Subject: crawler for cleaning drinking-water tanks

Hello,

We clean drinking-water tanks for towns. Today a tank is drained or divers go in. We want a wheeled submersible vacuum crawler that one operator drives from the roof by video while the tank stays in service. We expect to sell 150 a year.

It works down to 50 m (5 bar, IP68), in the dark, on plastic-lined floors with lap seams up to 5 mm high. It should clean a strip at least 270 mm wide, drive at 10 m/min or more, and be able to travel with its suction opening at least 80 mm off the floor. The operator must see ahead, behind and all round. With lights dimmed and short drives it should last eight hours.

Our pump, hose and tether exist. The pump draws 200 L/min through a 38 mm suction hose, and the robot's end of that connection is G 1 1/2. The tether is 75 m long and 6.2 mm thick, and carries only signals and video.

One person carries the robot: 20 kg at most in air, without the long hose and tether. It goes in through a 900 x 600 mm roof hatch. The hull must also take 9 kg of instruments, and the nose must stand a push of 90 N against a wall. Everything wet must suit drinking water (NSF/ANSI 61), nothing may shed oil, and it must rinse out between tanks.

Parts and assembly should stay below 5,000 dollars, with tooling paid off in the first year. The maker is a general engineering works with machining, sheet metal, welding, tube bending and plastics. Its usual suppliers do castings, forgings, extrusions, mouldings, gears, printed parts, rubber and electronics.

Regards,
Tank services

---

**What depth and clean water ask for**

Every dry space sees 0.5 MPa from outside, and I want a proof test at 7.5 bar. The hull carries 88 N of instruments, and the nose must take 90 N. Most wet metal is aluminium or 316 stainless, and seals are EPDM. Most wet bearings are acetal; the caster's swivel has sealed stainless ball bearings with food-grade grease. The tether brings no power, so the robot carries a battery.

**Three wheels on a soft liner**

Four driven wheels would scrub sideways in every turn, stir up silt and double the sealed drives. I use two driven front wheels and a trailing caster, all 165 mm in diameter. The caster must stay down when the head is lifted. Its hub therefore carries a 20 mm stainless disc of about 1.3 kg, which gives at least 1.3 x 9.81 x 0.19 = 2.4 N m in air against the head, wherever the caster points. Whether that keeps the caster down under water has still to be worked out; if not, the disc must grow.

**Turning a wheel with no shaft seal**

A lip seal at 5 bar wears on silt, and when it fails it floods the hull and lets grease into the tank. Instead, twenty magnets on a rotor turn inside a closed aluminium housing with a 1.5 mm wall, and twenty in the hub follow outside it. I estimate that they slip at 12 N m, which also protects the gears; a bench test must confirm it.

With instruments the robot weighs up to 263 N in air. At a friction of 0.5, with all of that on the driven wheels, each needs 263 x 0.5 x 0.0825 / 2 = 5.4 N m. A bought 5 N m gearmotor through 2:1 gears gives 9.5 N m. On 19.2 V it drives the wheel at 23 rpm, or 12 m/min.

**Two long motors in a narrow hull**

Each gearmotor is 117 mm long. End to end they need 234 mm, but the gear cases' outer flanges are only 148 mm apart. A wider hull would put the wheels far outside the cleaned strip. So the motors lie side by side across the hull, one behind the axle and one above and ahead of it. A 24/48 pair of module 1.5 brings each back to the axle over 54 mm. At 9.5 N m the teeth carry 264 N. The gear overhangs its bearings, so the 6805 beside it sees about 450 N, far below its rating of about 4 kN.

**A pressure hull in two castings**

A round tube would need gear cases, ports and bosses welded on, each weld a possible leak. Milling from solid turns most of the billet into chips. Die-casting tools can't be paid off by 150 sets in a year. The cost aim therefore settles it: two sand castings in A356 with 4.5 mm walls and 1.2 degrees of draft on the side bosses, machined at joints, openings, seats, threads and grooves.

The section is a swollen oval. Taken as a flat strip 90 mm long between its corners, the top sees 0.5 x 90² / 12 / (4.5² / 6) = 100 MPa; its curve lowers that. At 7.5 bar it is 150 MPa, against a yield of about 165 if the castings are heat treated to T6, which the model doesn't ask for yet. The stress round the openings has to be worked out, and the walls thickened if it is too high. The window is a 5 mm acrylic pane without screw holes, because holes start cracks. A frame takes the screws.

**A head that floats**

An arm that presses the head down would take load off the driven wheels, which have little to spare. Here two pins at the arm's ends push the head at a height of 56 mm, and run in upright slots that let it drop 20 mm and rise 14. It rolls on four rollers outside a closed hood of clear plate, two brushes and two ramped skids. Water enters only along the floor, through about 3,400 mm². At 200 L/min that is 1 m/s.

**Lifting and tilting it**

One bought screw actuator lifts the arm by 20 degrees: 600 N on a 60 mm lever is 36 N m, against about 5 N m of weight. A second tilts the head with at least 2.9 N m. Breaking the suction, an estimated 26 N some 30 mm ahead of the rear rollers, takes 0.8 N m. The arm rests on slotted levers, so an obstacle can raise it a further 13 degrees.

The push on the nose sets the lift's size. It meets the head plate's edge 252 mm below the arm's pivot, so the screw must hold 90 x 252 / 60 = 378 N, and 5 / 0.06 = 83 N of weight besides. That makes 461 N, and a 300 N screw would be 161 N short. I take 600 N at 2.5 mm/s, which asks no more power of the motor than 300 N at 5 mm/s. Lifting then takes about nine seconds.

**Eyes, power and leads**

Fixed cameras look ahead and behind. Two 450 lm lamps light the way ahead. A raised camera, with a ring of lamps of its own, pans endlessly and tilts through 280 degrees. Capsule slip rings keep its leads from twisting. Its two spindles turn in O-rings, whose friction must be measured against 0.13 N m.

Two lithium iron phosphate blocks hold 19.2 V x 4.5 Ah = 86 Wh. They sit on a tray with the main board. Every port has its own key and pin count. Outside, leads and hose run in loose bows that follow lift and tilt.

**What 150 a year makes sensible**

- Brackets, arm and side plates are laser cut, and bent where needed, so they need no tools of their own. Bends have an inside radius of at least the sheet's thickness.
- Housings, hubs and shafts are turned; side covers and small frames are milled.
- The wheel drives' gears are hobbed and case-hardened.
- Tray and gear guards are sintered nylon, which allows thin ribs and hooded shapes without a mould.
- Tyres are compression moulded. Their mould and the castings' patterns are the dedicated tools that have to be paid off.
- Motors, actuators, connectors, brushes and hose fittings are bought.

**Building, opening and rinsing**

Each drive is built on its side cover and bolted in from the side. The tray is plugged in while it stands out of the front shell, then slides home. Spare turns in the tail's harness let the tail shell stand 100 mm off. Four M5 screws and one O-ring close the hull, and a vacuum test follows. Caster, wheels and arm follow, then hoses and tether. The wheel hubs flood and drain through holes in their inner faces, and the ribbed hose pulls out for cleaning.

**Against the brief**

- 50 m, IP68: to be tested at 7.5 bar. The front casting has thin walls that are hard to feed, so the first ones should be X-rayed.
- Strip of 270 mm: met, 301 mm between the skids.
- 10 m/min: met by calculation, 12.
- Opening 80 mm up: met. The pins rise 119 mm, the head drops 20 in its slots and about 5 by free pitch, which leaves 94.
- Seams of 5 mm: to be tested. The skids' noses stand 9 mm up.
- View: met ahead with the raised camera, as riser and hose stand in the middle of the fixed one's view. Behind, the fixed camera has no lamp, so the raised one must turn aft to light its view. If a dark trial shows too little light there, the rear pod needs a lamp. All round is missed in part: hose and towers hide some of the floor on the right, and the operator has to turn the robot to see it. Before release, a fixed camera with lamps of its own must cover that floor from the right side; its place has to be worked out, it costs one more lead and port in the hull, and it should be on only while it is watched, to spare the battery. The model doesn't have it yet.
- Eight hours: to be tested. It allows 86 / 8 = 10.8 W; with everything on I expect three hours.
- Pump and hose: the G 1 1/2 joint is met; flow is to be tested. The narrowest bore is 34.5 mm.
- 20 kg: met by estimate. The pieces add up to 17.8 kg, above my own aim of 15.6.
- Hatch: met, about 790 x 356 mm with the head down and the caster in any position.
- 9 kg of instruments: met for drive torque; the mounts are to be load tested.
- 90 N on the nose: met by calculation for the lift, but missed for the tilt when the head is raised. The push then acts 52 mm below the pins: 90 x 0.052 = 4.7 N m, against 2.9. The tilt needs a stronger screw or a longer lever, and both drives are still to be tested. The lift screw must hold 461 N and is rated for 600. Its supplier has to confirm that force in a case 36 mm thick. The unit may also be heavier than the 0.27 kg I reckon with, for which the 20 kg limit leaves room.
- Drinking water: certification to be done, paint, adhesives, anode and the swivel bearings' grease included.
- No oil shed: to be tested. The wheel drives' gears lie behind static seals, but swivel, actuators and camera drives rely on rubbing ones.
- Rinsing: to be tested.
- 5,000 dollars: not costed, nor is the tooling's payback in the first year; both need quotes. Sand castings, laser-cut sheet and bought drives serve it.

Traction is the weakest point. I estimate 26 N of push under water, of which the head takes 11 to 15, and the rest must drag hose and tether. Their drag has to be measured; above 11 N, the driven wheels need ballast. The motor bridges also run hot if both wheels are held at full torque, so bench runs must be short. Before release the controller must limit how long that lasts. The printed gear guards' fit on the motor mounts needs a trial.

design.py (build123d, millimetres) builds the pieces and their assembly, and ends with product, the parts list, where each made piece names the folder of its shop programs. Its other words: bodies: what moves as one, the first standing still; joins: how the copies of a body hold; joints: a tree, each at 0 in the pose drawn; after: joints that move first; holds_by: the pair that keeps a setting, or hand, or load; stops: copies that meet at the end of a range; loops: pins that close a linkage; couples: gears, screws, belts and cables; rolls: how it runs on the floor; cables: drawn only; order: each copy with the way it comes from, and how far; show: about six seconds of the product at work; along: threaded on before the wire is fixed; slings: cloth or cord fast to two bodies; yearly: how many are made in a year; spec: the ratings, loads, sizes and flows of such a product; turn: leaves its place by turning; drives: what moves each axis; tools: tool points with their payload. Part 1 of 4:

FILE: design.py
"""Three-wheeled submersible vacuum crawler for drinking-water tanks. X is its right, Y ahead, Z up."""
import functools
import math

from build123d import *


PITCH = {2: 0.4, 2.5: 0.45, 3: 0.5, 4: 0.7, 5: 0.8, 6: 1}
CLEAR = {1.6: 1.8, 2: 2.2, 2.5: 2.7, 3: 3.4, 4: 4.5, 5: 5.5, 6: 6.6}
GROOVE = {2: (2.7, 1.55), 1.5: (2.05, 1.15)}  # width and depth for an O-ring cord
DRAFT = math.tan(math.radians(1.2))
M2_DEEP, M3_DEEP, M4_DEEP = 3.8, 7, 9.5  # usual depths of blind threads
PLAY = 0.2  # end float of the wet pivots
WET_PLAY = 0.1  # the bores of the wet acetal bushes lie so far over their size, and close by 0.02 when soaked
POTTING_D, POTTING_L = 9, 12  # where a lead is sealed and held by resin

# Chassis
WHEEL_D, WHEEL_W, WHEEL_X = 165, 62, 100
AXLE_Z = WHEEL_D / 2
SWIVEL_Y, TRAIL, SWIVEL_ANGLE = -225, 23, 128

# Hull: an oval of three radii, parted behind the axle
HULL_W, HULL_H, HULL_Z, WALL = 136, 123.5, 158.75, 4.5
SIDE_R, CROWN_R, CORNER_R = 180, 190, 27
JOINT_Y, BROW_Y, NOSE_Y, NOSE_TAPER, NOSE_R = -93, 42, 77, 4, 11
RIM, RIM_L, RIM_SEAL = 11, 8, 5.5  # flange inside the joint, whose groove keeps 4 from both cast edges
LUG_L, LUG_R, UPPER_LUG, LOWER_LUG = 13, 7, (66.5, 206.5), (44, 94.5)
LUGS = [(s * x, z) for x, z in (UPPER_LUG, LOWER_LUG) for s in (1, -1)]
DOWELS, DOWEL_FITS = [(0, HULL_Z + s * 51) for s in (1, -1)], (2.98, 3.03)
TRAY_LUGS = [(s * 51, 140) for s in (1, -1)]
BOSS_YS, BOSS_Z, BOSS_X, BOSS_R = (-71, -20, 31), 213, 61, 5.5
TOOL_BOSS, TOOL_BOSS_X, TOOL_BOSS_R = (47, 202), 69, 11
HANDLE_X, HANDLE_Z, HANDLE_W, HANDLE_T = 46, 218, 15, 2
HANDLE_PAD = (20, 18.4, 3.1)
HANDLE_FEET = [(s * HANDLE_X, y) for s in (1, -1) for y in BOSS_YS[::2]]
WINDOW_Z, WINDOW_Y, WINDOW, WINDOW_T = 168, 75, (36, 59, 9), 5
FRAME, FRAME_T, FRAME_WAY = (54, 72, 7), 7, (30, 52, 7)  # it takes the screws, so that none bears on the pane
WINDOW_RECESS, PANE_SEAT = ((w + 0.5, h + 0.5, r) for w, h, r in (FRAME, WINDOW))
WINDOW_SEAL, WINDOW_WAY, WINDOW_PAD_Y = (31.5, 54, 8.5), (25, 46, 6), 66
WINDOW_HEADS, WINDOW_TAP, BEZEL_TAP, BOSS_TAP, TOOL_TAP, LUG_TAP, TRAY_TAP, DOWEL_DEEP = (6.2, 1.7), 5.5, 6.3, 7, 8.5, 9, 8.2, 6
WINDOW_SCREWS = [(x, z) for x in (-22, 22) for z in (-31, 0, 31)]
LAMPS, LAMP_Y, LAMP_D = [(s * 46.5, 138.5) for s in (1, -1)], 78.5, 34
LENS_D, LENS_T, BEZEL_T, LAMP_SCREWS = 22, 3, 4.5, [(0, 13.8), (0, -13.8)]
LAMP_WELL, LAMP_DEEP, LAMP_SEAL, LAMP_LEAD, LAMP_NOTCH = 14, 4, 18.5, (3, 11), 5.3  # the lead comes up through a notch in the board's rim

# Gear cases: lobes round the two motors and the axle, as (y, z, radius) from the axle
MODULE, PINION_TEETH, GEAR_TEETH, BACKLASH = 1.5, 24, 48, 0.1
CENTRES = MODULE * (PINION_TEETH + GEAR_TEETH) / 2
MOTOR_ANGLE = {1: 175, -1: 48}  # right motor behind the axle, left motor ahead of it
MOTOR_AT = {s: (CENTRES * math.cos(math.radians(a)), CENTRES * math.sin(math.radians(a))) for s, a in MOTOR_ANGLE.items()}
TUNNEL_R = 23
LOBES = [(*MOTOR_AT[-1], TUNNEL_R), (*MOTOR_AT[1], TUNNEL_R), (0, 0, 43), (28, -6, TUNNEL_R)]
CASE_IN, CASE_X, FLANGE, FLANGE_T, CASE_BOLTS = 48, 74, 12, 12, 7.7
CASE_SEAL = 3.35  # from the opening, which is milled with the groove and leaves a land of 2
COVER_T, LAND_T, LAND_D, SPIGOT_T = 10, 12, 94.6, 14

# Drive train, along the axle from the middle of the hull
MOTOR_X, MOTOR_D, GEARBOX_L, MOTOR_L, MOTOR_BOSS, MOTOR_PCD = 57, 42, 50, 67, 25, 32
MOUNT_T, MOUNT_LEGS, LEG_D, LEG_PILOT = 5, [(-16, 24), (-16, -24)], 9, 6
PILOT_D, PILOT_L, PILOT_DEEP, LEG_HEADS = LEG_PILOT - 0.06, 1.5, 1.7, (6, 3)
GEAR_X, GEAR_W, GEAR_BORE, GEAR_HUB, GEAR_HOLES, GEAR_RECESS = 63, 9.8, 20, 31, (6, 23, 12), (60, 6)
SHAFT_X, CLIP_X, KEY_X, BEARING_X, PILOT_X, DRUM_X, DRUM_END = 57, 58.5, 68.4, 77, 99, 100, 122
GUARD_GAP, GUARD_WALL, GUARD_WEB, GUARD_SLEEVE = 1, 1.4, 1.2, (LEG_D + 0.2, 12)
PILOT_FLOAT = 0.5  # the main bearing locates the rotor, and the pilot bearing slides on its journal
POLES, DRUM_FLAT, MAGNET_L, MAGNET_W, MAGNET_X, POCKET_R = 20, 31.9, 20, 10, 102, 40
CAN_X, CAN_ID, CAN_OD, CAN_FLOOR, CAN_END, CAN_JOURNAL = CASE_X + LAND_T, 72, 75, 123, 131, 68
CAN_FLANGE, CAN_BOLTS, CAN_SEAL, STUB_END, STUB_TAP = 94, 39.5, 87.3, 153.2, 10.5
KEY, KEY_SEAT, KEYWAY_TOP = (6, 16, 2.99), 6.5, 12.8  # DIN 6885 for a 20 mm shaft
SPIGOT_D, SHAFT_HOLE, BEARING_SEAT, BUSH_SEAT = CAN_ID - 0.06, 33, 37.02, (14, 8.3)  # a 6805 bearing, and the pinion's bush

# Wheels
RIM_D, CAVITY_D, HUB_BORE, HUB_FLOOR, HUB_BOSS, RING_R = 149, 137, 77, 35, 52, 47.5
DISH, DISC_D, DISC_BOLTS, DISC_SCREWS, DISC_T = (51, 67, 2), 153, 71.5, 16, 2
TREADS, TREAD_W, TREAD_DEEP, TREAD_ANGLE, SHOULDER_R = 28, 4, 1.6, 32, 5.5
BALLAST_D, BALLAST_BOLTS, BALLAST_SCREWS, BALLAST_HOLE, PLUG_SEAT = 120, 44, 8, 25, (30.5, 1)
BALLAST_T, BALLAST_PROUD, BALLAST_BORE, BALLAST_TAP = 20, 4, 64, 11.5  # the caster's disc is let into its hub, and weighs against the lifted head
HUB_DRAINS, CASTER_DRAINS, DRAIN_D = (63.4, 8), (32.9, 6), 10  # the hubs flood, rinse and drain through their inner faces
BARB, BARB_Z = 0.45, (31.9, 33.9)  # holds the liner in the cold, when its press is lost
CASTER_RING, CASTER_POCKET = (38, 48.5), 4
FORK_T, FORK_W, FORK_R, FORK_X, FORK_Z, FORK_END = 8, 49, 12, 36, 169, 28
STEM_D, STEM_FLANGE, STEM_T, STEM_BOLTS, STEM_L, STEM_TAP = 16, 40, 4, 14, 27.2, 12

# Tail
TAIL_Y, BELLY_Z, DECK_Z, ARCH_Y, ARCH_R = -255, 181, 200, -207.5, 98.5
TAIL_ROWS = [(JOINT_Y, 136), (-120, 135), (-147, 131), (-174, 125), (-201, 117), (-228, 107), (TAIL_Y, 95)]
PORTS, PORT_Z, PORT_BOSS, PORT_THREAD = [(22, -128.5), (-22, -128.5)], 223, 24, 12
SLANT_XS, SLANT_AT, SLANT_ANGLE, SLANT_R = (42, -13, -42), (-176.5, 214), 12, 13  # tether, charger and rear camera; the tether's ring has a finger's room on both sides
EYE, EYE_R, EYE_T, EYE_D, EYE_SINK = (-159, 234), 13, 10, 9, 11
SWIVEL_D, SWIVEL_TOP, SWIVEL_SEAT = 36, 208, 182
DECK_RIB, DECK_RIB_W = (16, 12, 2), 10  # from the swivel's boss to the end of the tail
SWIVEL_RACE, SWIVEL_HOUSE, SWIVEL_WAY = (15, 28, 7), 28.02, 24  # two 6902 bearings, their seats and the hole between them
VALVE_AT, VALVE_BOSS, VALVE_THREAD = (0, -113), 17, 10  # relief valve, and port for the vacuum test
TAIL_BOSS_YS, TAIL_BOSS_Z, TAIL_BOSS_X, TAIL_BOSS_R, TAIL_BOSS_TAP = (-245, -209), 190.5, 57, 6, 11.5  # for hose saddle and anode
ANODE = (50, 20, 10)
POD_SCREWS = [(s * 30, 190.5) for s in (1, -1)]
POD_W, POD_L, POD_TOP, POD_STEP, POD_LENS_Z, POD_LEAD = 86, 46, 220, (17, 211), 201, (14, 204)
LID, LID_AT, LID_T, LID_SCREWS = (66, 24, 4), -31, 3, [(x, y) for x in (-28, 28) for y in (-7, 7)]
POD_WELL, POD_SEAL, POD_DEEP, POD_HEADS, LID_TAP, POD_TAP = (38, 11, 5.4), (44, 16, 7.5), 22, (9.5, 12), 8, 10.5
REAR_CAMERA_L, LEAD_HOLE = 12, (6.1, 28)  # the camera's back stands in the well; the lead fills its hole, and dams the resin
POD_BOTTOM = BELLY_Z + 1
RACK_T, RACK_X, RACK_TOP, RACK_BACK, RACK_EYE = 2, 35, 244, 18, (-12, 236)

# Inside the hull
TRAY_Z, TRAY_T, TRAY_Y, TRAY_X = 146, 3, (-122, 57), 52.5
BATTERY, BATTERY_AT, STRAP_Y = (26, 168, 44), (37, -35), -45
BOARD, BOARD_Y, BOARD_Z = (46, 150, 1.6), -42, 154
BOARD_HOLES = [(x, y) for x in (-18.5, 18.5) for y in (-70, 0, 70)]
SOCKETS = {"battery": (0, -67), "tether": (17.5, -54), "charger": (-17.5, -56), "actuators": (17.5, -35), "raised camera": (-17.5, -32.5), "rear camera": (-17.5, -13), "leak": (17.5, -16),
           "left motor": (16.5, 22), "right motor": (-16.5, 22), "lamps": (17.5, 56), "hull camera": (-17.5, 56)}
PROBE, PROBE_X, PROBE_Z = (14, 8, 2), CASE_IN + WALL, 38  # on the wall of each gear case, at the hull's lowest point
LEAD_CLIP, LEAD_CLIP_AT, PROBE_LEAD = (10, 10, 1), (-22, 62), 2  # holds the probe's lead on that wall
CAMERA_WALL, CAMERA_HOLES = 5, [(x, z) for x in (-14, 14) for z in (-14, 14)]

# Arm, as (y, z); its plates lie in planes across X
PLATE_T, PLATE_FRONT = 3, 63
BRIDGE_YS, BRIDGE_Z, BRIDGE_T, BRIDGE_EAR = (40, 80), 222, 10, (56, 12)  # its ears reach back beside the handles
BRIDGE_TOP, BRIDGE_ROWS, EAR_ROWS = BRIDGE_Z + BRIDGE_T, (BRIDGE_YS[0] + 6.5, BRIDGE_YS[1] - 6.5), (BRIDGE_EAR[1] + 7, PLATE_FRONT - 7)
BRIDGE_WINDOW, BRIDGE_WINDOW_X = (16, 24, 5), 35
PIVOT, LEVER, KNEE, CALF, WRIST, TOWER_TIE = (63, 276), (4, 250), (219, 216), (272, 144), (372, 56), (22, 287)
ARM_T, ARM_W, ARM_X, LEG_X, JOGGLE, ARM_TIES, ROD_D = 4, 26, 20, 64, (100, 144), (40, 80), 8
BUSH_D, ROD_TAP, BRIDGE_TAP = ROD_D + 2, 10.5, 8.5
ARM_ANGLE = math.degrees(math.atan2(KNEE[1] - PIVOT[1], KNEE[0] - PIVOT[0]))
TOWER_X, FOOT_X, FOOT_SCREW_X = ARM_X + ARM_T + 1 + PLAY, 1.5, 8.5
LEVER_X, FLOAT_SLOT = 14.3, 9  # two levers carry the arm by slots
FLOAT = 13  # degrees that the arm can rise off the levers, if the head meets more than its own float takes
LIFT_LEAN, LIFT_REACH, LIFT_D = 44, 54, 36
TRUNNION = (LEVER[0] - LIFT_REACH * math.sin(math.radians(LIFT_LEAN)), LEVER[1] + LIFT_REACH * math.cos(math.radians(LIFT_LEAN)))

# Wrist: the head floats on two pins in upright slots, so that the arm pushes it at the pins' height and doesn't press it down
WRIST_FLOAT, WRIST_SLOT, WRIST_HOLE, WRIST_PINS = (-20, 14), 8.3, 6.2, {1: 12, -1: 25}
HEAD_LUG_T, HEAD_LUG_W, HEAD_LUG_FOOT, HEAD_LUG_BOLTS = 10, 21, (36, 12), 11.5
HORN, TILT_LEVER_T, PEG_D, PEG_L, PEG_REACH = (334, WRIST[1]), 12, 5, 20, 20  # the tilt actuator turns a lever on the left pin, whose peg lies loose in the slot
WRIST_PITCH = math.degrees(math.asin((WRIST_SLOT - PEG_D) / 2 / PEG_REACH))  # the head pitches freely so far each way
TILT_LEVER_X = 1 + PLAY - LEG_X
HEAD_LUG_XS = {1: LEG_X - 1 - HEAD_LUG_T, -1: TILT_LEVER_X + TILT_LEVER_T + 1 + 2 * PLAY}
TILT_X, TILT_D, TILT_L = TILT_LEVER_X + TILT_LEVER_T + 3.5, 22, math.dist(KNEE, HORN)
TILT_EYE = LEG_X + TILT_X - PLAY  # half the width of its eye on the knee rod

# Vacuum head: 356 wide with one 38 mm intake
HEAD, HEAD_Y, HEAD_Z, HEAD_T, INTAKE = (356, 140, 10), 388, 20, 8, 38
HEAD_TOP = HEAD_Z + HEAD_T
BRUSH_YS, BRUSH_LS, BRUSH_W, BRUSH_XS = (-62, 35), (330, 300), 10, (-135, -45, 45, 135)
# Plate, brushes and skids are a closed hood. All water comes in along the floor, through 3400 mm2: 200 L/min run at 1 m/s, and hold the head down with 26 N
BRISTLE_L, BRUSH_GAPS, BRUSH_GAP = 12, 10, 24
SKID_T, SKID_YS, SKID_NOSE = 12, (-24, 44), 66
SKID_X = BRUSH_LS[1] / 2 + 0.5 + SKID_T / 2
SKID_SOLE, SKID_HEEL, SKID_RAMP, SKID_TAP = 2, (10, 5), (36, 7), 9.5  # it rides up a lap seam before the roller meets it
ROLLER_D, ROLLER_W, ROLLER_YS, ROLLER_NOTCH = 28, 9.6, (-40, 26), (16.5, 34, 5.5)  # outside the hood
PIPE_D, PIPE_BORE, SOCKET_BORE, SOCKET_D, SOCKET_H, RISER_Z = 48.3, 40.9, 48.5, 60, 24, (32, 80)  # 1 1/2 inch schedule 40 pipe and its socket
HOSE_X, HOSE_Z, SECTION_Y, SECTION_CUFF, COUPLING_Y, COUPLING_AF, FACETS_L = 70, 274, (-207, -33), 14, -188, 52, 64
UNION_D, UNION_PITCH, UNION_L, NIPPLE_L = 47.8, 2.309, COUPLING_Y - SECTION_Y[0], 15  # G 1 1/2 at both ends of the coupling
NUT_D, NUT_LIP, NUT_GAP, UNION_SEAL, SEAL_GAP = 55, (40.4, 3), 2, (44.5, 2), 1.7  # the union nut turns on the hose's tail, and draws it onto a flat seal
TAIL_FLANGE, TAIL_BORE, TAIL_SPIGOT = 3, 34.5, 18
HOSE_D, HOSE_BORE, RIB_PITCH, SPIRAL_D, SPIRAL_PITCH, TAPE_AT = 45, 36, 7, 41, 7.5, 130
HOSE_WAY = [(0, 391, 135), (5, 384, 190), (36, 342, 232), (76, 281, 237), (95, 215, 244), (103, 129, 256), (95, 52, 267), (76, 0, 272.5)]
NECK_D, NECK_L, CLIP_W, CLIP_T = 50, 10, 9, 0.7  # the coupling's neck, and the clip round it
SADDLE_T, SADDLE_SLOT, SADDLE_BRIDGE, SADDLE_FRONT = 6, (10, 6, 1), 8, -238
SADDLE_X = HOSE_X - SADDLE_T / 2
REST_Y, REST_W, REST_SLOT, REST_BRIDGE = BOSS_YS[0], 15, (6, 3, 1), 6  # a tab of the side plate carries the hose clear of the handle
SPIRAL_WAY = [(72, -372, 253), (73, -426, 233), (74, -476, 214), (76, -529, 192)]

# Raised camera
MAST, MAST_Z, MAST_T, MAST_FOOT_X, MAST_STEP = (-75, 137), 228, 5, -54, (84, 104)
EYE_BALL_D, EYE_BALL_Z, CAP_T, YOKE_T, YOKE_W, YOKE_X = 44, 282, 7, 4, 24, 24
EYE_BALL_L, FACE_AT, FACE_Y, FACE, FACE_T, FACE_WAY, PANE_D = 54, -37, 16, (30, 30, 4), 5, 21, 26
FACE_SEAT = PANE_D + 0.3
FACE_SCREWS = [(x, z) for x in (-11.5, 11.5) for z in (-11.5, 11.5)]
CAP_SCREWS = [(x, y) for x in (-10, 10) for y in (-15, 15)]
CAP_HEADS, CAP_TAP, CAP_SEAL, CAMERA_L, CAMERA_SEAT, RING_SEAT, FACE_SEAL = (5, 2.8), 7, 2.3, 13.5, (13, 13.5), (19, 3), 22.5
BASE_L, BASE_BOSS, BASE_BOLTS, BASE_TAP = 22, 30, 17, 6
BASE_WELL, BASE_FLOOR, GLAND_THREAD, GLAND_L = 58, 8, 10, 17  # the well has room for the spare turns of its lead

# Pan and tilt drives, from the cap's joint: an N20 gearmotor turns a hollow spindle, which has a slip ring
SPUR_MODULE, SPUR_TEETH, SPUR_SHIFT, SPUR_BACKLASH, SPUR_Z = 0.5, (12, 28), 0.3, 0.04, (-6, -1.5)
SPUR_CENTRES = SPUR_MODULE * sum(SPUR_TEETH) / 2
N20, N20_GEARS, N20_CAN, N20_BACK, N20_BOSS, N20_SHAFT, N20_Z, N20_SCREWS = (10, 12), 9, 15, 32, 4, (3, 10), -11.5, [(0, -4.5), (0, 4.5)]
GEAR_WELL, GEAR_WELL_DEEP, MOTOR_WELL, MOTOR_WELL_X, MOTOR_WELL_DEEP = (33, 19.2, 7), 12, (24, 19.2, 7.5), -4.5, 50
CARRIER_T, CARRIER_LEG_X, CARRIER_SCREWS, CARRIER_HEADS, CARRIER_COLLAR, CARRIER_END = 2.5, 9.4, [(12.7, -3), (12.7, 3)], (4, 2.5), (9.6, 12, 3), -16.5
SPINDLE_D, SPINDLE_BORE, SPINDLE_THREAD, SPINDLE_FLAT, SPINDLE_Z, FOOT_D = 10, 4.5, (8, 0.75), 3.5, (-12, CAP_T + 9.5), 8
SLIP_RING, SLIP_ROTOR, SLIP_RING_Z, CONNECTOR, CONNECTOR_X = (7.9, 17), 3, -12.5, (5, 7.5, 6), -1
STUD_D, STUD_Z, ELBOW_Z, ELBOW_L = 6, (1, 4.5), 6.8, 13  # a sealed socket on each spindle's end, which passes yoke and nut, and the angled plug on it


def polar(radius, count, start=0):
    return [(radius * math.cos(a), radius * math.sin(a)) for a in (math.radians(start + 360 * k / count) for k in range(count))]


def turned_by(point, angle, centre=(0, 0)):
    c, s = math.cos(math.radians(angle)), math.sin(math.radians(angle))
    return (centre[0] + point[0] * c - point[1] * s, centre[1] + point[0] * s + point[1] * c)


def facing(origin, way, x=None):
    """A plane at origin that looks along way."""
    return Plane(origin, x_dir=x or ((0, 1, 0) if abs(way[0]) > 0.9 else (1, 0, 0)), z_dir=way)


def across(y):
    """The plane at y whose sketch coordinates are x and z."""
    return Plane.XZ.offset(-y)


def line_of(points, closed=False):
    """Straight edges through points; a third number rounds that corner, or chamfers it if negative."""
    edges, stops = [], []
    for k, p in enumerate(points):
        here = Vector(p[0], p[1])
        if len(p) < 3:
            stops.append((here, here))
            continue
        a, b = ((Vector(*q[:2]) - here).normalized() for q in (points[k - 1], points[(k + 1) % len(points)]))
        half_angle = math.acos(a.dot(b)) / 2
        back = p[2] / math.tan(half_angle) if p[2] > 0 else -p[2]
        stops.append((here + a * back, here + b * back))
        crest = here + (a + b).normalized() * (p[2] / math.sin(half_angle) - p[2])
        edges.append(Edge.make_three_point_arc(stops[-1][0], crest, stops[-1][1]) if p[2] > 0 else Edge.make_line(*stops[-1]))
    edges += [Edge.make_line(a[1], b[0]) for a, b in zip(stops, stops[1:] + stops[:closed]) if (a[1] - b[0]).length > 1e-6]
    return Wire(edges)


def upward(wire):
    face = Face(wire)
    return face if face.normal_at().Z > 0 else -face


def outline(points):
    return upward(line_of(points, True))


def half(points):
    """The half section (radius, z) of a turned piece."""
    return Plane.XZ * outline(points)


def panel(w, h, r):
    return outline([(-w / 2, -h / 2, r), (w / 2, -h / 2, r), (w / 2, h / 2, r), (-w / 2, h / 2, r)])


def circle(d):
    return Face(Wire.make_circle(d / 2))


def belt(circles, grow=0):
    """The outline round circles (x, y, radius), which are listed anticlockwise."""
    rounds = [(Vector(x, y), r + grow) for x, y, r in circles]
    normals = [math.atan2((b - a).Y, (b - a).X) - math.acos((r - q) / (b - a).length) for (a, r), (b, q) in zip(rounds, rounds[1:] + rounds[:1])]
    on = lambda k, t: rounds[k][0] + Vector(math.cos(t), math.sin(t)) * rounds[k][1]
    edges = []
    for k, t in enumerate(normals):
        s = normals[k - 1]
        edges += [Edge.make_three_point_arc(on(k, s), on(k, s + (t - s) % math.tau / 2), on(k, t)), Edge.make_line(on(k, t), on((k + 1) % len(rounds), t))]
    return upward(Wire(edges))


def oval(inset=0, width=HULL_W):
    """The hull's section, as (x, z)."""
    side, crown = Vector(width / 2 - SIDE_R, 0), Vector(0, HULL_H / 2 - CROWN_R)
    span, a, b = (crown - side).length, SIDE_R - CORNER_R, CROWN_R - CORNER_R
    corner = side + (crown - side).normalized().rotate(Axis.Z, math.degrees(math.acos((a * a + span * span - b * b) / (2 * a * span)))) * a
    low, high = (corner - side).normalized(), (corner - crown).normalized()
    p, m, q = (corner + way * (CORNER_R - inset) for way in (low, (low + high).normalized(), high))
    flip = lambda v, sx, sz: Vector(sx * v.X, HULL_Z + sz * v.Y)
    east, north, edges = Vector(width / 2 - inset, 0), Vector(0, HULL_H / 2 - inset), []
    for s in (1, -1):
        for arc in (((p, s, -s), (east, s, s), (p, s, s)), ((p, s, s), (m, s, s), (q, s, s)), ((q, s, s), (north, s, s), (q, -s, s)), ((q, -s, s), (m, -s, s), (p, -s, s))):
            edges.append(Edge.make_three_point_arc(*(flip(*point) for point in arc)))
    return upward(Wire(edges))


def strip(path, thickness):
    """The section of a bent sheet about its middle line."""
    faces = []
    for edge in line_of(path).edges():
        sides = [[edge @ t + (edge % t).rotate(Axis.Z, 90) * s * thickness / 2 for t in (0, 0.5, 1)] for s in (1, -1)]
        rails = [Edge.make_line(a, c) if edge.geom_type == GeomType.LINE else Edge.make_three_point_arc(a, b, c) for a, b, c in sides]
        faces.append(upward(Wire([*rails, *(Edge.make_line(sides[0][k], sides[1][k]) for k in (0, 2))])))
    return faces[0].fuse(*faces[1:]).clean().faces()[0]


def prism(face, low, high):
    """A face drawn on XY, from z = low to high."""
    return Solid.extrude(Pos(0, 0, low) * face, (0, 0, high - low))


def spun(points):
    return Solid.revolve(half(points), 360, Axis.Z)


def drill_depth(d, depth):
    return depth + 2 * PITCH[d]


def blind(d, depth):
    """A drilled hole from z = 0 down, with its point."""
    return spun([(0, 0), (d / 2, 0), (d / 2, -depth), (0, -depth - 0.182 * d)])


def tapped(d, depth):
    """A blind tapped hole from z = 0 down, drilled deeper than its thread."""
    core, deep = round(d - PITCH[d], 2) / 2, drill_depth(d, depth)
    return spun([(0, 0), (d / 2, 0), (d / 2, -depth), (core, -depth), (core, -deep), (0, -deep - 0.364 * core)])


def plain(d, depth):
    return prism(circle(d), -depth, 0)


def sunk(d, depth):
    """A clearance hole, countersunk for an ISO 10642 head."""
    r, head = CLEAR[d] / 2, 1.12 * d
    return spun([(0, 0), (head, 0), (r, r - head), (r, -depth), (0, -depth)])


def groove(path, cord):
    """The groove for an O-ring along the rim of a face, from z = 0 down."""
    width, deep = GROOVE[cord]
    rim = path.outer_wire()
    return prism(Face(rim.offset_2d(width / 2), [rim.offset_2d(-width / 2)]), -deep, 0)


def cut(tool, plane, spots=((0, 0),)):
    """Takes a hole or pocket out of the piece in hand, at each spot of a plane."""
    add([plane.location * Pos(*spot) * tool for spot in spots], mode=Mode.SUBTRACT)


def put(solid, plane, spots=((0, 0),)):
    add([plane.location * Pos(*spot) * solid for spot in spots])


def top(z):
    return Plane.XY.offset(z)


def under(z):
    """Looks down; its y runs against the piece's."""
    return facing((0, 0, z), (0, 0, -1))


def flank(side, x, z=AXLE_Z):
    """Looks outward on the right (1) or left (-1); its x runs ahead on the right and aft on the left."""
    return Plane((side * x, 0, z), x_dir=(0, side, 0), z_dir=(side, 0, 0))


def ahead(y, x=0, z=0):
    """Looks forward; its x runs to the left and its y up."""
    return Plane((x, y, z), x_dir=(-1, 0, 0), z_dir=(0, 1, 0))


def lobes(side):
    return [(side * y, z, r) for y, z, r in LOBES][::side]


def case_screws(side):
    """Ten screws round a gear case, in the coordinates of its flank."""
    front, rear = MOTOR_AT[-1], MOTOR_AT[1]
    small, large = (TUNNEL_R + CASE_BOLTS, 0), (LOBES[2][2] + CASE_BOLTS, 0)
    spots = [turned_by(small, a, front) for a in (45, 111)] + [turned_by(small, a, rear) for a in (135, 190)]
    roof = turned_by(small, 111, rear)
    spots += [tuple(a + (b - a) * 0.55 for a, b in zip(spots[1], roof))]
    spots += [turned_by(large, a) for a in (-115, -62)] + [turned_by(small, -5, LOBES[3][:2]), turned_by(small, -9, front)]
    spots += [tuple((a + b) / 2 for a, b in zip(turned_by(small, -117, rear), turned_by(large, -117)))]
    return [(round(side * y, 1), round(z, 1)) for y, z in spots]


def motor_place(side):
    """From the axle to the motor of that side, in the coordinates of its flank."""
    return Rot(0, 0, MOTOR_ANGLE[1] if side > 0 else 180 - MOTOR_ANGLE[-1]) * Pos(CENTRES, 0)


def motor_spots(side, spots):
    return [tuple((motor_place(side) * Pos(*spot)).position)[:2] for spot in spots]


def slant(x, out=0):
    """Looks out of an angled port on the tail."""
    a = math.radians(SLANT_ANGLE)
    return facing((x, *SLANT_AT), (0, -math.cos(a), math.sin(a))).offset(out)


# ---------------------------------------------------------------- hull
def lug_faces():
    upper = [belt([(s * UPPER_LUG[0], UPPER_LUG[1], LUG_R), (s * 46, 205.5, 9)]) for s in (1, -1)]
    lower = [belt([(s * LOWER_LUG[0], LOWER_LUG[1], LUG_R), (s * 41, 110, 10)]) for s in (1, -1)]
    return upper, lower


def handle_boss(grow, edge=1):
    w = 6 + grow
    return outline([(-w, -w, 5.5), (w, -w, 5.5), (w, w - 0.2, edge), (-w, w - 0.2, edge)])


def drafted(face_at, side, x0, x1, z=0):
    """A boss on a flank that widens toward the middle of the hull; face_at(grow) is its outline."""
    return Solid.make_loft([(flank(side, x, z) * face_at((x1 - x) * DRAFT)).outer_wire() for x in (x0, x1)], True)


@functools.cache
def front_skin():
    with BuildPart() as skin:
        loft([across(JOINT_Y) * oval(), across(BROW_Y) * oval(), across(NOSE_Y) * oval(NOSE_TAPER)], ruled=True)
        fillet(skin.edges().group_by(Axis.Y)[-1], NOSE_R)
        put(prism(belt([lobe for lobe in LOBES[:2]], WALL), -CASE_IN - 1, CASE_IN + 1), flank(1, 0))  # motor tunnel
        for s in (1, -1):
            add(drafted(lambda g: belt(lobes(s), FLANGE + g), s, CASE_IN, CASE_X, AXLE_Z))
            add(drafted(lambda g: Pos(s * TOOL_BOSS[0], TOOL_BOSS[1]) * circle(2 * (TOOL_BOSS_R + g)), s, 40, TOOL_BOSS_X))
            add(drafted(lambda g: Pos(s * BOSS_YS[1], BOSS_Z) * circle(2 * (BOSS_R + g)), s, 12, BOSS_X))
            for y in BOSS_YS[::2]:  # flat-topped bosses under the handle
                add(drafted(lambda g: Pos(s * y, BOSS_Z) * handle_boss(g), s, 10, BOSS_X))
        upper, lower = lug_faces()
        add([across(JOINT_Y) * prism(face, -length, 0) for faces, length in ((upper, LUG_L), (lower, LUG_L + 5)) for face in faces])
        put(plain(LAMP_D, 22), ahead(LAMP_Y), LAMPS)
    return skin.part


def rim_bosses():
    """For the dowels and the tray, inside the front shell's rim."""
    return ([across(JOINT_Y) * Pos(*spot) * prism(circle(9), -RIM_L - 3, 2) for spot in DOWELS]
            + [across(JOINT_Y) * Pos(x + math.copysign(6.6, x), z) * prism(panel(24, 11, 5.4), -13, 2) for x, z in TRAY_LUGS])


@functools.cache
def front_room():
    with BuildPart() as room:
        rows = [(JOINT_Y - 1, RIM), (JOINT_Y + RIM_L, RIM), (JOINT_Y + 2 * RIM_L, WALL), (BROW_Y, WALL), (NOSE_Y - 13, WALL + 2.7), (NOSE_Y - 7, WALL + 5.5), (NOSE_Y - WALL, WALL + 11)]
        loft([across(y) * oval(inset) for y, inset in rows], ruled=True)
        cut(prism(panel(56, 76, 8), 0, 12), ahead(WINDOW_PAD_Y, 0, WINDOW_Z))
        cut(prism(circle(LAMP_D + 1), 0, 12), ahead(LAMP_Y - 10), LAMPS)
        cut(prism(circle(12), 0, 14), top(HANDLE_Z - 12), HANDLE_FEET)
        add(rim_bosses(), mode=Mode.SUBTRACT)
        put(prism(belt(LOBES[:2], 0.1), -MOTOR_X, MOTOR_X), flank(1, 0))
        for s in (1, -1):
            cut(prism(circle(15), 0, 14), flank(s, 53, 0), [(s * TOOL_BOSS[0], TOOL_BOSS[1])])
            put(prism(belt(lobes(s), FLANGE - 5), CASE_IN + WALL, CASE_X - FLANGE_T), flank(s, 0))
            put(prism(belt(lobes(s)), MOTOR_X + 1, CASE_X + 1), flank(s, 0))
            put(prism(panel(44, 14, 5), CASE_IN - 6, CASE_IN + 8), flank(s, 0), [(-s * 44, 28)])  # opens the corner over the rear motor
    return room.part


def make_front_shell():
    with BuildPart() as shell:
        add(front_skin())
        add(front_room(), mode=Mode.SUBTRACT)
        joint = across(JOINT_Y)
        cut(groove(oval(RIM_SEAL), 2), joint)
        cut(plain(5, LUG_L), joint, LUGS[:2])
        cut(tapped(5, LUG_TAP), joint, LUGS[2:])
        cut(blind(DOWEL_FITS[0], DOWEL_DEEP), joint, DOWELS)
        cut(tapped(4, TRAY_TAP), joint, TRAY_LUGS)
        for s in (1, -1):
            cut(groove(belt(lobes(s), CASE_SEAL), 2), flank(s, CASE_X))
            cut(tapped(3, M3_DEEP), flank(s, CASE_X), case_screws(s))
            cut(tapped(4, BOSS_TAP), flank(s, BOSS_X, BOSS_Z), [(s * y, 0) for y in BOSS_YS])
            cut(tapped(6, TOOL_TAP), flank(s, TOOL_BOSS_X, TOOL_BOSS[1]), [(s * TOOL_BOSS[0], 0)])
        cut(prism(panel(*HANDLE_PAD), 0, 4), top(HANDLE_Z), HANDLE_FEET)
        cut(tapped(4, BOSS_TAP), top(HANDLE_Z), HANDLE_FEET)
        seat = ahead(WINDOW_Y, 0, WINDOW_Z)
        cut(prism(panel(*WINDOW_RECESS), 0, 5), seat)
        cut(prism(panel(*WINDOW_WAY), WINDOW_PAD_Y - WINDOW_Y - 0.5, 0), seat)
        cut(groove(panel(*WINDOW_SEAL), 2), seat)
        cut(tapped(3, WINDOW_TAP), seat, WINDOW_SCREWS)
        for x, z in LAMPS:
            lamp_seat(ahead(LAMP_Y, x, z), LAMP_DEEP)
            cut(plain(*LAMP_LEAD), ahead(LAMP_Y, x - math.copysign(LAMP_NOTCH, x), z))
    return shell.part


def lamp_seat(plane, deep):
    cut(plain(LAMP_WELL, deep), plane)
    cut(groove(circle(LAMP_SEAL), 1.5), plane)
    cut(tapped(3, BEZEL_TAP), plane, LAMP_SCREWS)


def tail_loft(inset):
    return Solid.make_loft([(across(y) * oval(inset, width)).outer_wire() for y, width in TAIL_ROWS])


def arch(grow):
    """What the caster sweeps out under the tail, as (y, z)."""
    r = ARCH_R + grow
    return outline([(ARCH_Y + r, 40), (ARCH_Y + r, AXLE_Z + r, r), (TAIL_Y - 9, AXLE_Z + r), (TAIL_Y - 9, 40)])


def deck(grow):
    """The room over the tail's deck, as (y, z); its front wall is square to the angled ports."""
    lean, z = math.tan(math.radians(SLANT_ANGLE)), DECK_Z - grow
    y = SLANT_AT[0] + 2 + grow
    return outline([(TAIL_Y - 9, z), (y + (z - SLANT_AT[1]) * lean, z, 2), (y + 30 * lean, SLANT_AT[1] + 30), (TAIL_Y - 9, SLANT_AT[1] + 30)])


def flared(face_at):
    """A cutter across the whole hull that grows both ways from the parting."""
    return Solid.make_loft([(Plane.YZ.offset(x) * face_at(abs(x) * DRAFT)).outer_wire() for x in (-75, 0, 75)], True)


@functools.cache
def tail_skin():
    with BuildPart() as skin:
        add(tail_loft(0))
        add([flared(arch), flared(deck)], mode=Mode.SUBTRACT)
        upper, lower = lug_faces()
        add([across(JOINT_Y) * prism(face, 0, length) for faces, length in ((upper, LUG_L), (lower, LUG_L)) for face in faces])
        put(plain(PORT_BOSS, 9), top(PORT_Z), PORTS)
        put(plain(VALVE_BOSS, 6), top(PORT_Z), [VALVE_AT])
        put(plain(SWIVEL_D, 12), top(SWIVEL_TOP), [(0, SWIVEL_Y)])
        add([drafted(lambda g: Pos(s * y, TAIL_BOSS_Z) * circle(2 * (TAIL_BOSS_R + g)), s, 40, TAIL_BOSS_X) for s in (1, -1) for y in TAIL_BOSS_YS])
        add([drafted(lambda g: Pos(s * (TAIL_Y + DECK_RIB[0] / 2 + 0.5), DECK_Z) * panel(*(size + 2 * g for size in DECK_RIB)), s, 0, DECK_RIB_W / 2) for s in (1, -1)])
        for x in SLANT_XS:
            put(spun([(0, 0), (SLANT_R - 0.6, 0), (SLANT_R, -12), (SLANT_R - 3, -56), (0, -56)]), slant(x))
        eye = Plane.YZ * prism(belt([(*EYE, EYE_R), (EYE[0] + 2, 212, 17)]), -EYE_T / 2, EYE_T / 2)
        add(eye.fillet(3, [e for e in eye.edges() if abs(e.center().X) > 1]))
    return skin.part


@functools.cache
def tail_room():
    with BuildPart() as room:
        add(tail_loft(WALL))
        add(flared(lambda g: arch(g + WALL)), mode=Mode.SUBTRACT)
        cut(prism(panel(200, 200, 1), -10, 120), slant(0))
        for x in SLANT_XS:
            put(spun([(0, -10), (8, -10), (6, -50), (0, -50)]), slant(x))
        rim = prism(Face(oval(-1).outer_wire(), [oval(RIM).outer_wire()]), -1, RIM_L)
        cut(rim, across(JOINT_Y))
        cut(prism(circle(9), -1, RIM_L + 1), across(JOINT_Y), DOWELS)
    return room.part


def make_tail_shell():
    with BuildPart() as shell:
        add(tail_skin())
        add(tail_room(), mode=Mode.SUBTRACT)
        cut(plain(CLEAR[5], LUG_L), ahead(JOINT_Y), LUGS)
        cut(blind(DOWEL_FITS[1], DOWEL_DEEP), ahead(JOINT_Y), DOWELS)
        cut(plain(PORT_THREAD, 11), top(PORT_Z), PORTS)
        for x in SLANT_XS:
            cut(plain(PORT_THREAD, 10.5), slant(x))
        cut(plain(VALVE_THREAD, 9), top(PORT_Z), [VALVE_AT])
        for s in (1, -1):
            cut(tapped(5, TAIL_BOSS_TAP), flank(s, TAIL_BOSS_X, TAIL_BOSS_Z), [(s * y, 0) for y in TAIL_BOSS_YS])
        cut(plain(SWIVEL_WAY, 40), top(SWIVEL_TOP), [(0, SWIVEL_Y)])
        r, deep = SWIVEL_HOUSE / 2, SWIVEL_RACE[2]
        for plane in (top(SWIVEL_TOP), under(SWIVEL_SEAT)):
            cut(spun([(0, 0), (r + 0.4, 0), (r, -0.4), (r, -deep), (0, -deep)]), plane.shift_origin((0, SWIVEL_Y, plane.origin.Z)))
        cut(plain(STEM_FLANGE + 2, 3), top(SWIVEL_SEAT), [(0, SWIVEL_Y)])
        for s in (1, -1):
            cut(spun([(0, 0), (EYE_SINK / 2, 0), (EYE_D / 2, (EYE_D - EYE_SINK) / 2), (EYE_D / 2, -EYE_T), (0, -EYE_T)]), flank(s, EYE_T / 2, EYE[1]), [(s * EYE[0], 0)])
        cut(tapped(5, POD_TAP), across(TAIL_Y), POD_SCREWS)
    return shell.part


def make_side_cover(side):
    """Closes a gear case; z runs outward from the case's flange."""
    with BuildPart() as cover:
        extrude(belt(lobes(side), FLANGE), COVER_T)
        chamfer(cover.edges().group_by(Axis.Z)[-1], 1)
        revolve(half([(0, 1), (LAND_D / 2, 1), (LAND_D / 2, LAND_T), (SPIGOT_D / 2, LAND_T), (SPIGOT_D / 2, SPIGOT_T, -0.3), (0, SPIGOT_T)]), Axis.Z)
        r, seat = BEARING_SEAT / 2, BEARING_X - CASE_X
        revolve(half([(0, 0), (SHAFT_HOLE / 2, 0), (SHAFT_HOLE / 2, seat), (r, seat), (r, SPIGOT_T - 0.5), (r + 0.5, SPIGOT_T), (0, SPIGOT_T)]), Axis.Z, mode=Mode.SUBTRACT)
        cut(groove(circle(CAN_SEAL), 2), top(LAND_T))
        cut(plain(CLEAR[3], COVER_T), top(COVER_T), case_screws(side))
        inner = lambda spots: [(x, -y) for x, y in spots]
        cut(sunk(3, LAND_T), under(0), inner(polar(CAN_BOLTS, 6)))
        cut(plain(*BUSH_SEAT), under(0), inner(motor_spots(side, [(0, 0)])))
        cut(plain(LEG_PILOT, PILOT_DEEP), under(0), inner(motor_spots(side, MOUNT_LEGS)))
        cut(tapped(3, M3_DEEP), under(0), inner(motor_spots(side, MOUNT_LEGS)))
    return cover.part


def make_side_cover_right():
    return make_side_cover(1)


def make_side_cover_left():
    return make_side_cover(-1)


def make_window():
    """A pane without holes, faced to 5 +-0.05; only its O-ring and the water press on it."""
    with BuildPart() as window:
        extrude(panel(*WINDOW), WINDOW_T)
    return window.part


def make_window_frame():
    """Holds the pane by a lip, and is screwed down on the shell itself."""
    with BuildPart() as frame:
        extrude(panel(*FRAME) - panel(*FRAME_WAY), FRAME_T)
        cut(prism(panel(*PANE_SEAT), 0, WINDOW_T), top(0))
        cut(plain(CLEAR[3], FRAME_T), top(FRAME_T), WINDOW_SCREWS)
        cut(plain(*WINDOW_HEADS), top(FRAME_T), WINDOW_SCREWS)
    return frame.part


BEZEL_SECTION = [(LENS_D / 2 + 0.25, 0), (LAMP_D / 2, 0), (LAMP_D / 2, BEZEL_T, -0.3), (8.5, BEZEL_T, -0.8), (8.5, LENS_T), (LENS_D / 2 + 0.25, LENS_T)]


def make_lamp_bezel():
    with BuildPart() as bezel:
        revolve(half(BEZEL_SECTION), Axis.Z)
        cut(plain(CLEAR[3], BEZEL_T), top(BEZEL_T), LAMP_SCREWS)
    return bezel.part


def lens_section(d):
    return [(0, 0), (d / 2, 0), (d / 2, LENS_T, -0.2), (0, LENS_T)]


def make_lens():
    """Faced to 3 +-0.05, which sets the squeeze of its O-ring."""
    with BuildPart() as lens:
        revolve(half(lens_section(LENS_D)), Axis.Z)
    return lens.part


HANDLE_PATH = [(-58, 1), (-44, 1, 3), (-32, 25.5, 34), (32, 25.5, 34), (44, 1, 3), (58, 1)]
HANDLE_HOLES = [(0, y - BOSS_YS[1]) for y in BOSS_YS[::2]]


def make_handle():
    with BuildPart() as handle:
        extrude(Plane.YZ * strip(HANDLE_PATH, HANDLE_T), HANDLE_W / 2, both=True)
        cut(plain(CLEAR[4], HANDLE_T), top(HANDLE_T), HANDLE_HOLES)
    return handle.part


POD_SHAPE = outline([(-POD_W / 2, 0), (-POD_W / 2, -POD_L, 10), (POD_W / 2, -POD_L, 10), (POD_W / 2, 0)])
POD_LENS = facing((0, -POD_L, POD_LENS_Z), (0, -1, 0))


def make_rear_pod():
    """Holds the rear camera; y = 0 is its face on the accessory bracket."""
    with BuildPart() as pod:
        add(prism(POD_SHAPE, POD_BOTTOM, POD_TOP))
        cut(prism(panel(POD_W + 9, 2 * POD_STEP[0], 1), POD_STEP[1], POD_TOP), top(0))
        lamp_seat(POD_LENS, REAR_CAMERA_L)
        cut(plain(CLEAR[5], POD_L), across(-POD_L), POD_SCREWS)
        cut(plain(*POD_HEADS), across(-POD_L), POD_SCREWS)
        for hole in (blind(*LEAD_HOLE), plain(POTTING_D, POTTING_L)):
            cut(hole, ahead(0, *POD_LEAD))
        lid = Plane((0, LID_AT, POD_TOP))
        cut(prism(panel(*POD_WELL), -POD_DEEP, 0), lid)
        cut(groove(panel(*POD_SEAL), 1.5), lid)
        cut(tapped(3, LID_TAP), lid, LID_SCREWS)
    return pod.part


def make_pod_lid():
    with BuildPart() as lid:
        extrude(panel(*LID), LID_T)
        cut(plain(CLEAR[3], LID_T), top(LID_T), LID_SCREWS)
    return lid.part


RACK_PATH = [(1 - RACK_X, -RACK_BACK), (1 - RACK_X, -1, 3), (RACK_X - 1, -1, 3), (RACK_X - 1, -RACK_BACK)]

def make_accessory_bracket():
    """y = 0 lies on the end of the tail."""
    low, neck = BELLY_Z + 1, POD_STEP[1] + 4
    right = [(POD_W / 2 + 3, low, 3), (POD_W / 2 + 3, neck - 3, 10), (RACK_X - 6.5, neck - 3, 1.4), (RACK_X - 6.5, neck, 1.4), (RACK_X - 4, neck), (RACK_X - 4, RACK_TOP), (16, RACK_TOP, 2),
             (16, POD_LEAD[1]), (9, POD_LEAD[1]), (9, 222, 2)]  # the pod's lead drops into its hole through a slot
    with BuildPart() as bracket:
        extrude(Plane.XZ * outline(right + [(-x, *rest) for x, *rest in right[::-1]]), RACK_T)
        add(prism(strip(RACK_PATH, RACK_T), neck, RACK_TOP) - prism(panel(2 * RACK_X - 10, 10, 1), neck, RACK_TOP))
        cut(plain(CLEAR[5], RACK_T), across(-RACK_T), POD_SCREWS)
        cut(plain(12, RACK_T), across(-RACK_T), [POD_LEAD, (-POD_LEAD[0], POD_LEAD[1])])
        cut(plain(6.6, RACK_T), across(-RACK_T), [(s * 22.5, RACK_EYE[1]) for s in (1, -1)])
        cut(plain(6.6, 2 * RACK_X), Plane.YZ.offset(RACK_X), [RACK_EYE])
    return bracket.part


def make_tray():
    """Carries batteries, board and camera; its hood plugs into the window opening."""
    floor, (rear, front) = TRAY_Z + TRAY_T, TRAY_Y
    with BuildPart() as tray:
        add(prism(outline([(-TRAY_X, rear, 3), (TRAY_X, rear, 3), (TRAY_X, front, 3), (-TRAY_X, front, 3)]), TRAY_Z, floor))
        for s in (1, -1):
            cradle = Pos(s * (BATTERY_AT[0] + 1.1), BATTERY_AT[1]) * prism(panel(BATTERY[0] + 2.4, BATTERY[1] + 5, 2), floor, floor + 24)
            add(cradle - Pos(s * (BATTERY_AT[0] - 2), BATTERY_AT[1]) * prism(panel(BATTERY[0] + 4.6, BATTERY[1] + 0.6, 0.2), floor, floor + 24))
            cut(prism(panel(2.4, 14, 0.5), TRAY_Z, floor), top(0), [(s * (BATTERY_AT[0] - BATTERY[0] / 2 - 0.4), STRAP_Y)])
            cut(prism(panel(5, 14, 0.5), TRAY_Z, floor + 24), top(0), [(s * (BATTERY_AT[0] + BATTERY[0] / 2 + 2), STRAP_Y)])
        put(prism(outline([(-4.5, -4.5, 4.4), (4.5, -4.5, 4.4), (4.5, 7), (1, 7), (1, 8), (-4.5, 8)]), 0, 3), across(JOINT_Y), TRAY_LUGS)
        cut(plain(CLEAR[4], 3), across(JOINT_Y - 3), TRAY_LUGS)
        put(prism(circle(7), floor, BOARD_Z), Plane((0, BOARD_Y, 0)), BOARD_HOLES)
        cut(plain(2.3, 8), Plane((0, BOARD_Y, BOARD_Z)), BOARD_HOLES)
        wall = ahead(front, 0, WINDOW_Z)
        put(prism(outline([(-21, TRAY_Z - WINDOW_Z), (21, TRAY_Z - WINDOW_Z), (21, 28, 4), (-21, 28, 4)]), -CAMERA_WALL, 0), wall)
        hood = [panel(WINDOW_WAY[0] - less, WINDOW_WAY[1] - less, WINDOW_WAY[2] - less / 2).outer_wire() for less in (0.5, 4)]
        put(prism(Face(hood[0], hood[1:]), -1, 13), wall)
        cut(plain(16, CAMERA_WALL), wall)
        cut(plain(1.7, CAMERA_WALL), wall, CAMERA_HOLES)
        cut(prism(panel(30, 10, 3), TRAY_Z, floor), top(0), [(0, y) for y in (-75, -58, -25, -8, 10)])  # vents
    return tray.part


def make_main_board():
    with BuildPart() as board:
        extrude(panel(BOARD[0], BOARD[1], 2), BOARD[2])
        cut(plain(3.2, BOARD[2]), top(BOARD[2]), BOARD_HOLES)
    return board.part


# ---------------------------------------------------------------- drive train and wheels; z is the distance from the middle of the hull
def teeth(count, module=MODULE, shift=0, backlash=BACKLASH):
    """An involute spur gear with a tooth on +X."""
    pitch, pressure = module * count / 2, math.radians(20)
    base, root, tip = pitch * math.cos(pressure), pitch - (1.25 - shift) * module, pitch + (1 + shift) * module
    unroll = lambda r: math.tan(a := math.acos(min(base / r, 1))) - a
    wide = lambda r: ((math.pi / 2 + 2 * shift * math.tan(pressure)) * module - backlash) / (2 * pitch) + unroll(pitch) - unroll(r)
    radii = [root + (tip - root) * k / 5 for k in range(6)]
    on = lambda r, a: Vector(r * math.cos(a), r * math.sin(a))
    edges, step = [], math.tau / count
    for a in (k * step for k in range(count)):
        edges += [Edge.make_spline([on(r, a + s * wide(r)) for r in radii]) for s in (-1, 1)]
        edges += [Edge.make_line(on(tip, a - wide(tip)), on(tip, a + wide(tip))), Edge.make_line(on(root, a + wide(root)), on(root, a + step - wide(root)))]
    return upward(Wire(edges))


PINION_TIP = MODULE * (PINION_TEETH / 2 + 1)
PINION_SECTION = [(3, GEAR_X), (PINION_TIP, GEAR_X), (PINION_TIP, GEAR_X + GEAR_W), (5.98, GEAR_X + GEAR_W), (5.98, CASE_X + 5.5, -0.4), (3, CASE_X + 5.5)]
PINION_BORE, PINION_FLAT = 4.02, 3.02  # fits the motor's 8 mm shaft with its flat


def make_pinion():
    with BuildPart() as pinion:
        revolve(half(PINION_SECTION), Axis.Z)
        add(prism(teeth(PINION_TEETH), GEAR_X, GEAR_X + GEAR_W) + prism(circle(14), GEAR_X, CASE_X + 9), mode=Mode.INTERSECT)
        cut(prism(circle(2 * PINION_BORE) - Pos(PINION_FLAT + 2, 0) * panel(4, 9, 0.1), GEAR_X, CASE_X + 9), top(0))
    return pinion.part


GEAR_TIP = MODULE * (GEAR_TEETH / 2 + 1)
GEAR_SECTION = [(GEAR_BORE / 2, CLIP_X + 1.3), (GEAR_HUB / 2, CLIP_X + 1.3, -0.4), (GEAR_HUB / 2, GEAR_X), (GEAR_TIP, GEAR_X), (GEAR_TIP, GEAR_X + GEAR_W), (GEAR_HUB / 2, GEAR_X + GEAR_W),
                (GEAR_HUB / 2, BEARING_X, -1.3), (GEAR_BORE / 2, BEARING_X, -0.6)]  # its hub ends on the main bearing's inner ring


def make_gear():
    with BuildPart() as gear:
        revolve(half(GEAR_SECTION), Axis.Z)
        add(prism(teeth(GEAR_TEETH), SHAFT_X, BEARING_X + 1), mode=Mode.INTERSECT)
        add(prism(outline([(0, -KEY[0] / 2), (KEYWAY_TOP, -KEY[0] / 2), (KEYWAY_TOP, KEY[0] / 2), (0, KEY[0] / 2)]), SHAFT_X, BEARING_X + 1), mode=Mode.SUBTRACT)
        cut(ring(GEAR_HUB / 2 + 0.5, GEAR_RECESS[0] / 2, -GEAR_RECESS[1], 0), top(GEAR_X + GEAR_W))
        cut(plain(GEAR_HOLES[2], GEAR_W), top(GEAR_X + GEAR_W), polar(GEAR_HOLES[1], GEAR_HOLES[0], 30))
    return gear.part


DRUM = polar(DRUM_FLAT / math.cos(math.pi / POLES), POLES, 180 / POLES)
SHAFT_SECTION = [(5, SHAFT_X), (9.99, SHAFT_X, -0.5), (9.99, CLIP_X), (9.5, CLIP_X), (9.5, CLIP_X + 1.3), (9.99, CLIP_X + 1.3), (9.99, BEARING_X + PLAY), (12.505, BEARING_X + PLAY, -0.5), (12.505, BEARING_X + 7),
                 (14.25, BEARING_X + 7), (14.25, DRUM_X), (33, DRUM_X), (33, DRUM_END), (28.5, DRUM_END), (28.5, PILOT_X + 5), (9.495, PILOT_X + 5, -0.4), (9.495, PILOT_X), (7.5, PILOT_X), (7.5, PILOT_X - 2), (5, PILOT_X - 2)]


def make_hollow_shaft():
    with BuildPart() as shaft:
        revolve(half(SHAFT_SECTION), Axis.Z)
        add(prism(circle(70) - outline(DRUM), MAGNET_X, DRUM_END), mode=Mode.SUBTRACT)  # a flat for each magnet
        cut(prism(panel(*KEY), KEY_SEAT, GEAR_BORE), Plane.YZ, [(0, KEY_X)])
    return shaft.part


HOUSING_SECTION = [(CAN_ID / 2, CAN_X, -0.3), (CAN_FLANGE / 2, CAN_X, -0.3), (CAN_FLANGE / 2, CAN_X + 10, -1), (CAN_OD / 2, CAN_X + 10), (CAN_OD / 2, CAN_END - 5.5, -0.5), (CAN_JOURNAL / 2, CAN_END - 5.5),
                   (CAN_JOURNAL / 2, CAN_END, -0.5), (7, CAN_END, -0.6), (7, CAN_FLOOR), (CAN_ID / 2, CAN_FLOOR)]


def make_drive_housing():
    """The sealed tube through whose wall the magnets drive the wheel."""
    with BuildPart() as housing:
        revolve(half(HOUSING_SECTION), Axis.Z)
        cut(tapped(3, M3_DEEP), under(CAN_X), polar(CAN_BOLTS, 6))
    return housing.part


STUB_THREAD = PILOT_X + 5 + PILOT_FLOAT
STUB_SECTION = [(0, PILOT_X), (4.993, PILOT_X, -0.5), (4.993, STUB_THREAD), (6, STUB_THREAD, -0.3), (6, CAN_FLOOR - 1), (5.2, CAN_FLOOR - 1), (5.2, CAN_FLOOR + 1), (6.99, CAN_FLOOR + 1, -0.5), (6.99, CAN_END - 4.5), (5.85, CAN_END - 4.5),
                (5.85, CAN_END - 2.5), (6.99, CAN_END - 2.5), (6.99, CAN_END), (11, CAN_END, -0.3), (11, CAN_END + 3, -0.3), (5.98, CAN_END + 3), (5.98, STUB_END, -0.5), (0, STUB_END)]


def make_fixed_shaft():
    with BuildPart() as shaft:
        revolve(half(STUB_SECTION), Axis.Z)
        cut(tapped(5, STUB_TAP), top(STUB_END))
    return shaft.part


MOUNT_SHAPE = belt([(*MOUNT_LEGS[0], LEG_D / 2), (*MOUNT_LEGS[1], LEG_D / 2), (0, 0, MOTOR_D / 2 + 0.5)])


def make_motor_mount():
    """z = 0 lies on the gearbox's face, and -X points to the axle."""
    reach = CASE_X - MOTOR_X
    with BuildPart() as mount:
        extrude(MOUNT_SHAPE, MOUNT_T)
        put(prism(circle(LEG_D), 0, reach), top(0), MOUNT_LEGS)
        put(prism(circle(PILOT_D), 0, reach + PILOT_L), top(0), MOUNT_LEGS)
        cut(plain(MOTOR_BOSS + 0.1, MOUNT_T), top(MOUNT_T))
        cut(sunk(4, MOUNT_T), top(MOUNT_T), polar(MOTOR_PCD / 2, 4, 45))
        cut(plain(CLEAR[3], reach + 2), under(0), MOUNT_LEGS)
        cut(plain(*LEG_HEADS), under(0), MOUNT_LEGS)
    return mount.part


def make_gear_guard():
    """Keeps the leads off gear, pinion and shaft end. It sits on the motor mount's legs, between mount and cover."""
    gears, axle = [(-CENTRES, 0, GEAR_TIP + GUARD_GAP), (0, 0, PINION_TIP + GUARD_GAP)], Plane((-CENTRES, 0, 0))
    web, rim, cup, cup_d = MOUNT_T - GUARD_WEB, CASE_X - MOTOR_X - PLAY, SHAFT_X - MOTOR_X - GUARD_GAP, GEAR_HUB + 2 * GUARD_GAP
    with BuildPart() as guard:
        add(prism(belt(gears, GUARD_WALL), web, rim))
        cut(prism(belt(gears), MOUNT_T, rim), top(0))
        cut(prism(panel(60, 90, 1), web, MOUNT_T), top(0), [(MOUNT_LEGS[0][0] - LEG_D / 2 - 0.3 + 30, 0)])  # here the mount is the lid
        put(prism(circle(cup_d + 2 * GUARD_WALL), cup - GUARD_WEB, MOUNT_T), axle)
        cut(prism(circle(cup_d), cup, MOUNT_T), axle)
        put(prism(circle(GUARD_SLEEVE[1]), MOUNT_T, rim), top(0), MOUNT_LEGS)
        cut(plain(GUARD_SLEEVE[0], rim), top(rim), MOUNT_LEGS)
    return guard.part


POCKET = (POCKET_R + 2.6, 5.2, MAGNET_W + 0.2)  # middle radius, depth and width of a magnet's pocket
POCKET_RELIEF = 3
POCKET_CORNERS = [(POCKET[0] + a * (POCKET[1] / 2 - 1), b * (POCKET[2] / 2 - 1)) for a in (1, -1) for b in (1, -1)]


def magnet_pockets(z, deep):
    pocket = Pos(POCKET[0], 0) * panel(POCKET[1], POCKET[2], 2.5) + [Pos(*corner) * circle(POCKET_RELIEF) for corner in POCKET_CORNERS]
    add([Rot(0, 0, 360 * k / POLES) * prism(pocket.faces()[0], z, z + deep) for k in range(POLES)], mode=Mode.SUBTRACT)


def ring(inner, outer, low, high):
    return spun([(inner, low), (outer, low), (outer, high), (inner, high)])


HUB_SECTION = [(HUB_BORE / 2, 0, -0.5), (RIM_D / 2, 0, -0.6), (RIM_D / 2, WHEEL_W, -0.3), (CAVITY_D / 2, WHEEL_W), (CAVITY_D / 2, HUB_BOSS), (7, HUB_BOSS, -0.4), (7, HUB_FLOOR), (HUB_BORE / 2, HUB_FLOOR),
               (HUB_BORE / 2, BARB_Z[1]), (HUB_BORE / 2 + 0.6, BARB_Z[1]), (HUB_BORE / 2 + 0.6, BARB_Z[0]), (HUB_BORE / 2, BARB_Z[0])]
HUB_HOLLOWS = [(12, CAVITY_D / 2, HUB_FLOOR + 3, WHEEL_W), (RING_R, CAVITY_D / 2, DISH[2] + 3, WHEEL_W), (DISH[0], DISH[1], 0, DISH[2])]


def make_drive_hub():
    """z = 0 is its inner face."""
    with BuildPart() as hub:
        revolve(half(HUB_SECTION), Axis.Z)
        add([ring(*hollow) for hollow in HUB_HOLLOWS], mode=Mode.SUBTRACT)
        magnet_pockets(0, MAGNET_X + MAGNET_L - WHEEL_X)
        cut(tapped(3, M3_DEEP), top(WHEEL_W), polar(DISC_BOLTS, DISC_SCREWS))
        cut(plain(DRAIN_D, DISH[2] + 4), under(0), polar(*HUB_DRAINS))
    return hub.part


LINER_BORE, LINER_R, LEDGE = CAN_JOURNAL / 2 + 0.13, HUB_BORE / 2 + 0.03, WHEEL_X + BARB_Z[0] + 0.05
LINER_RELIEF = (LEDGE - 2, LEDGE)
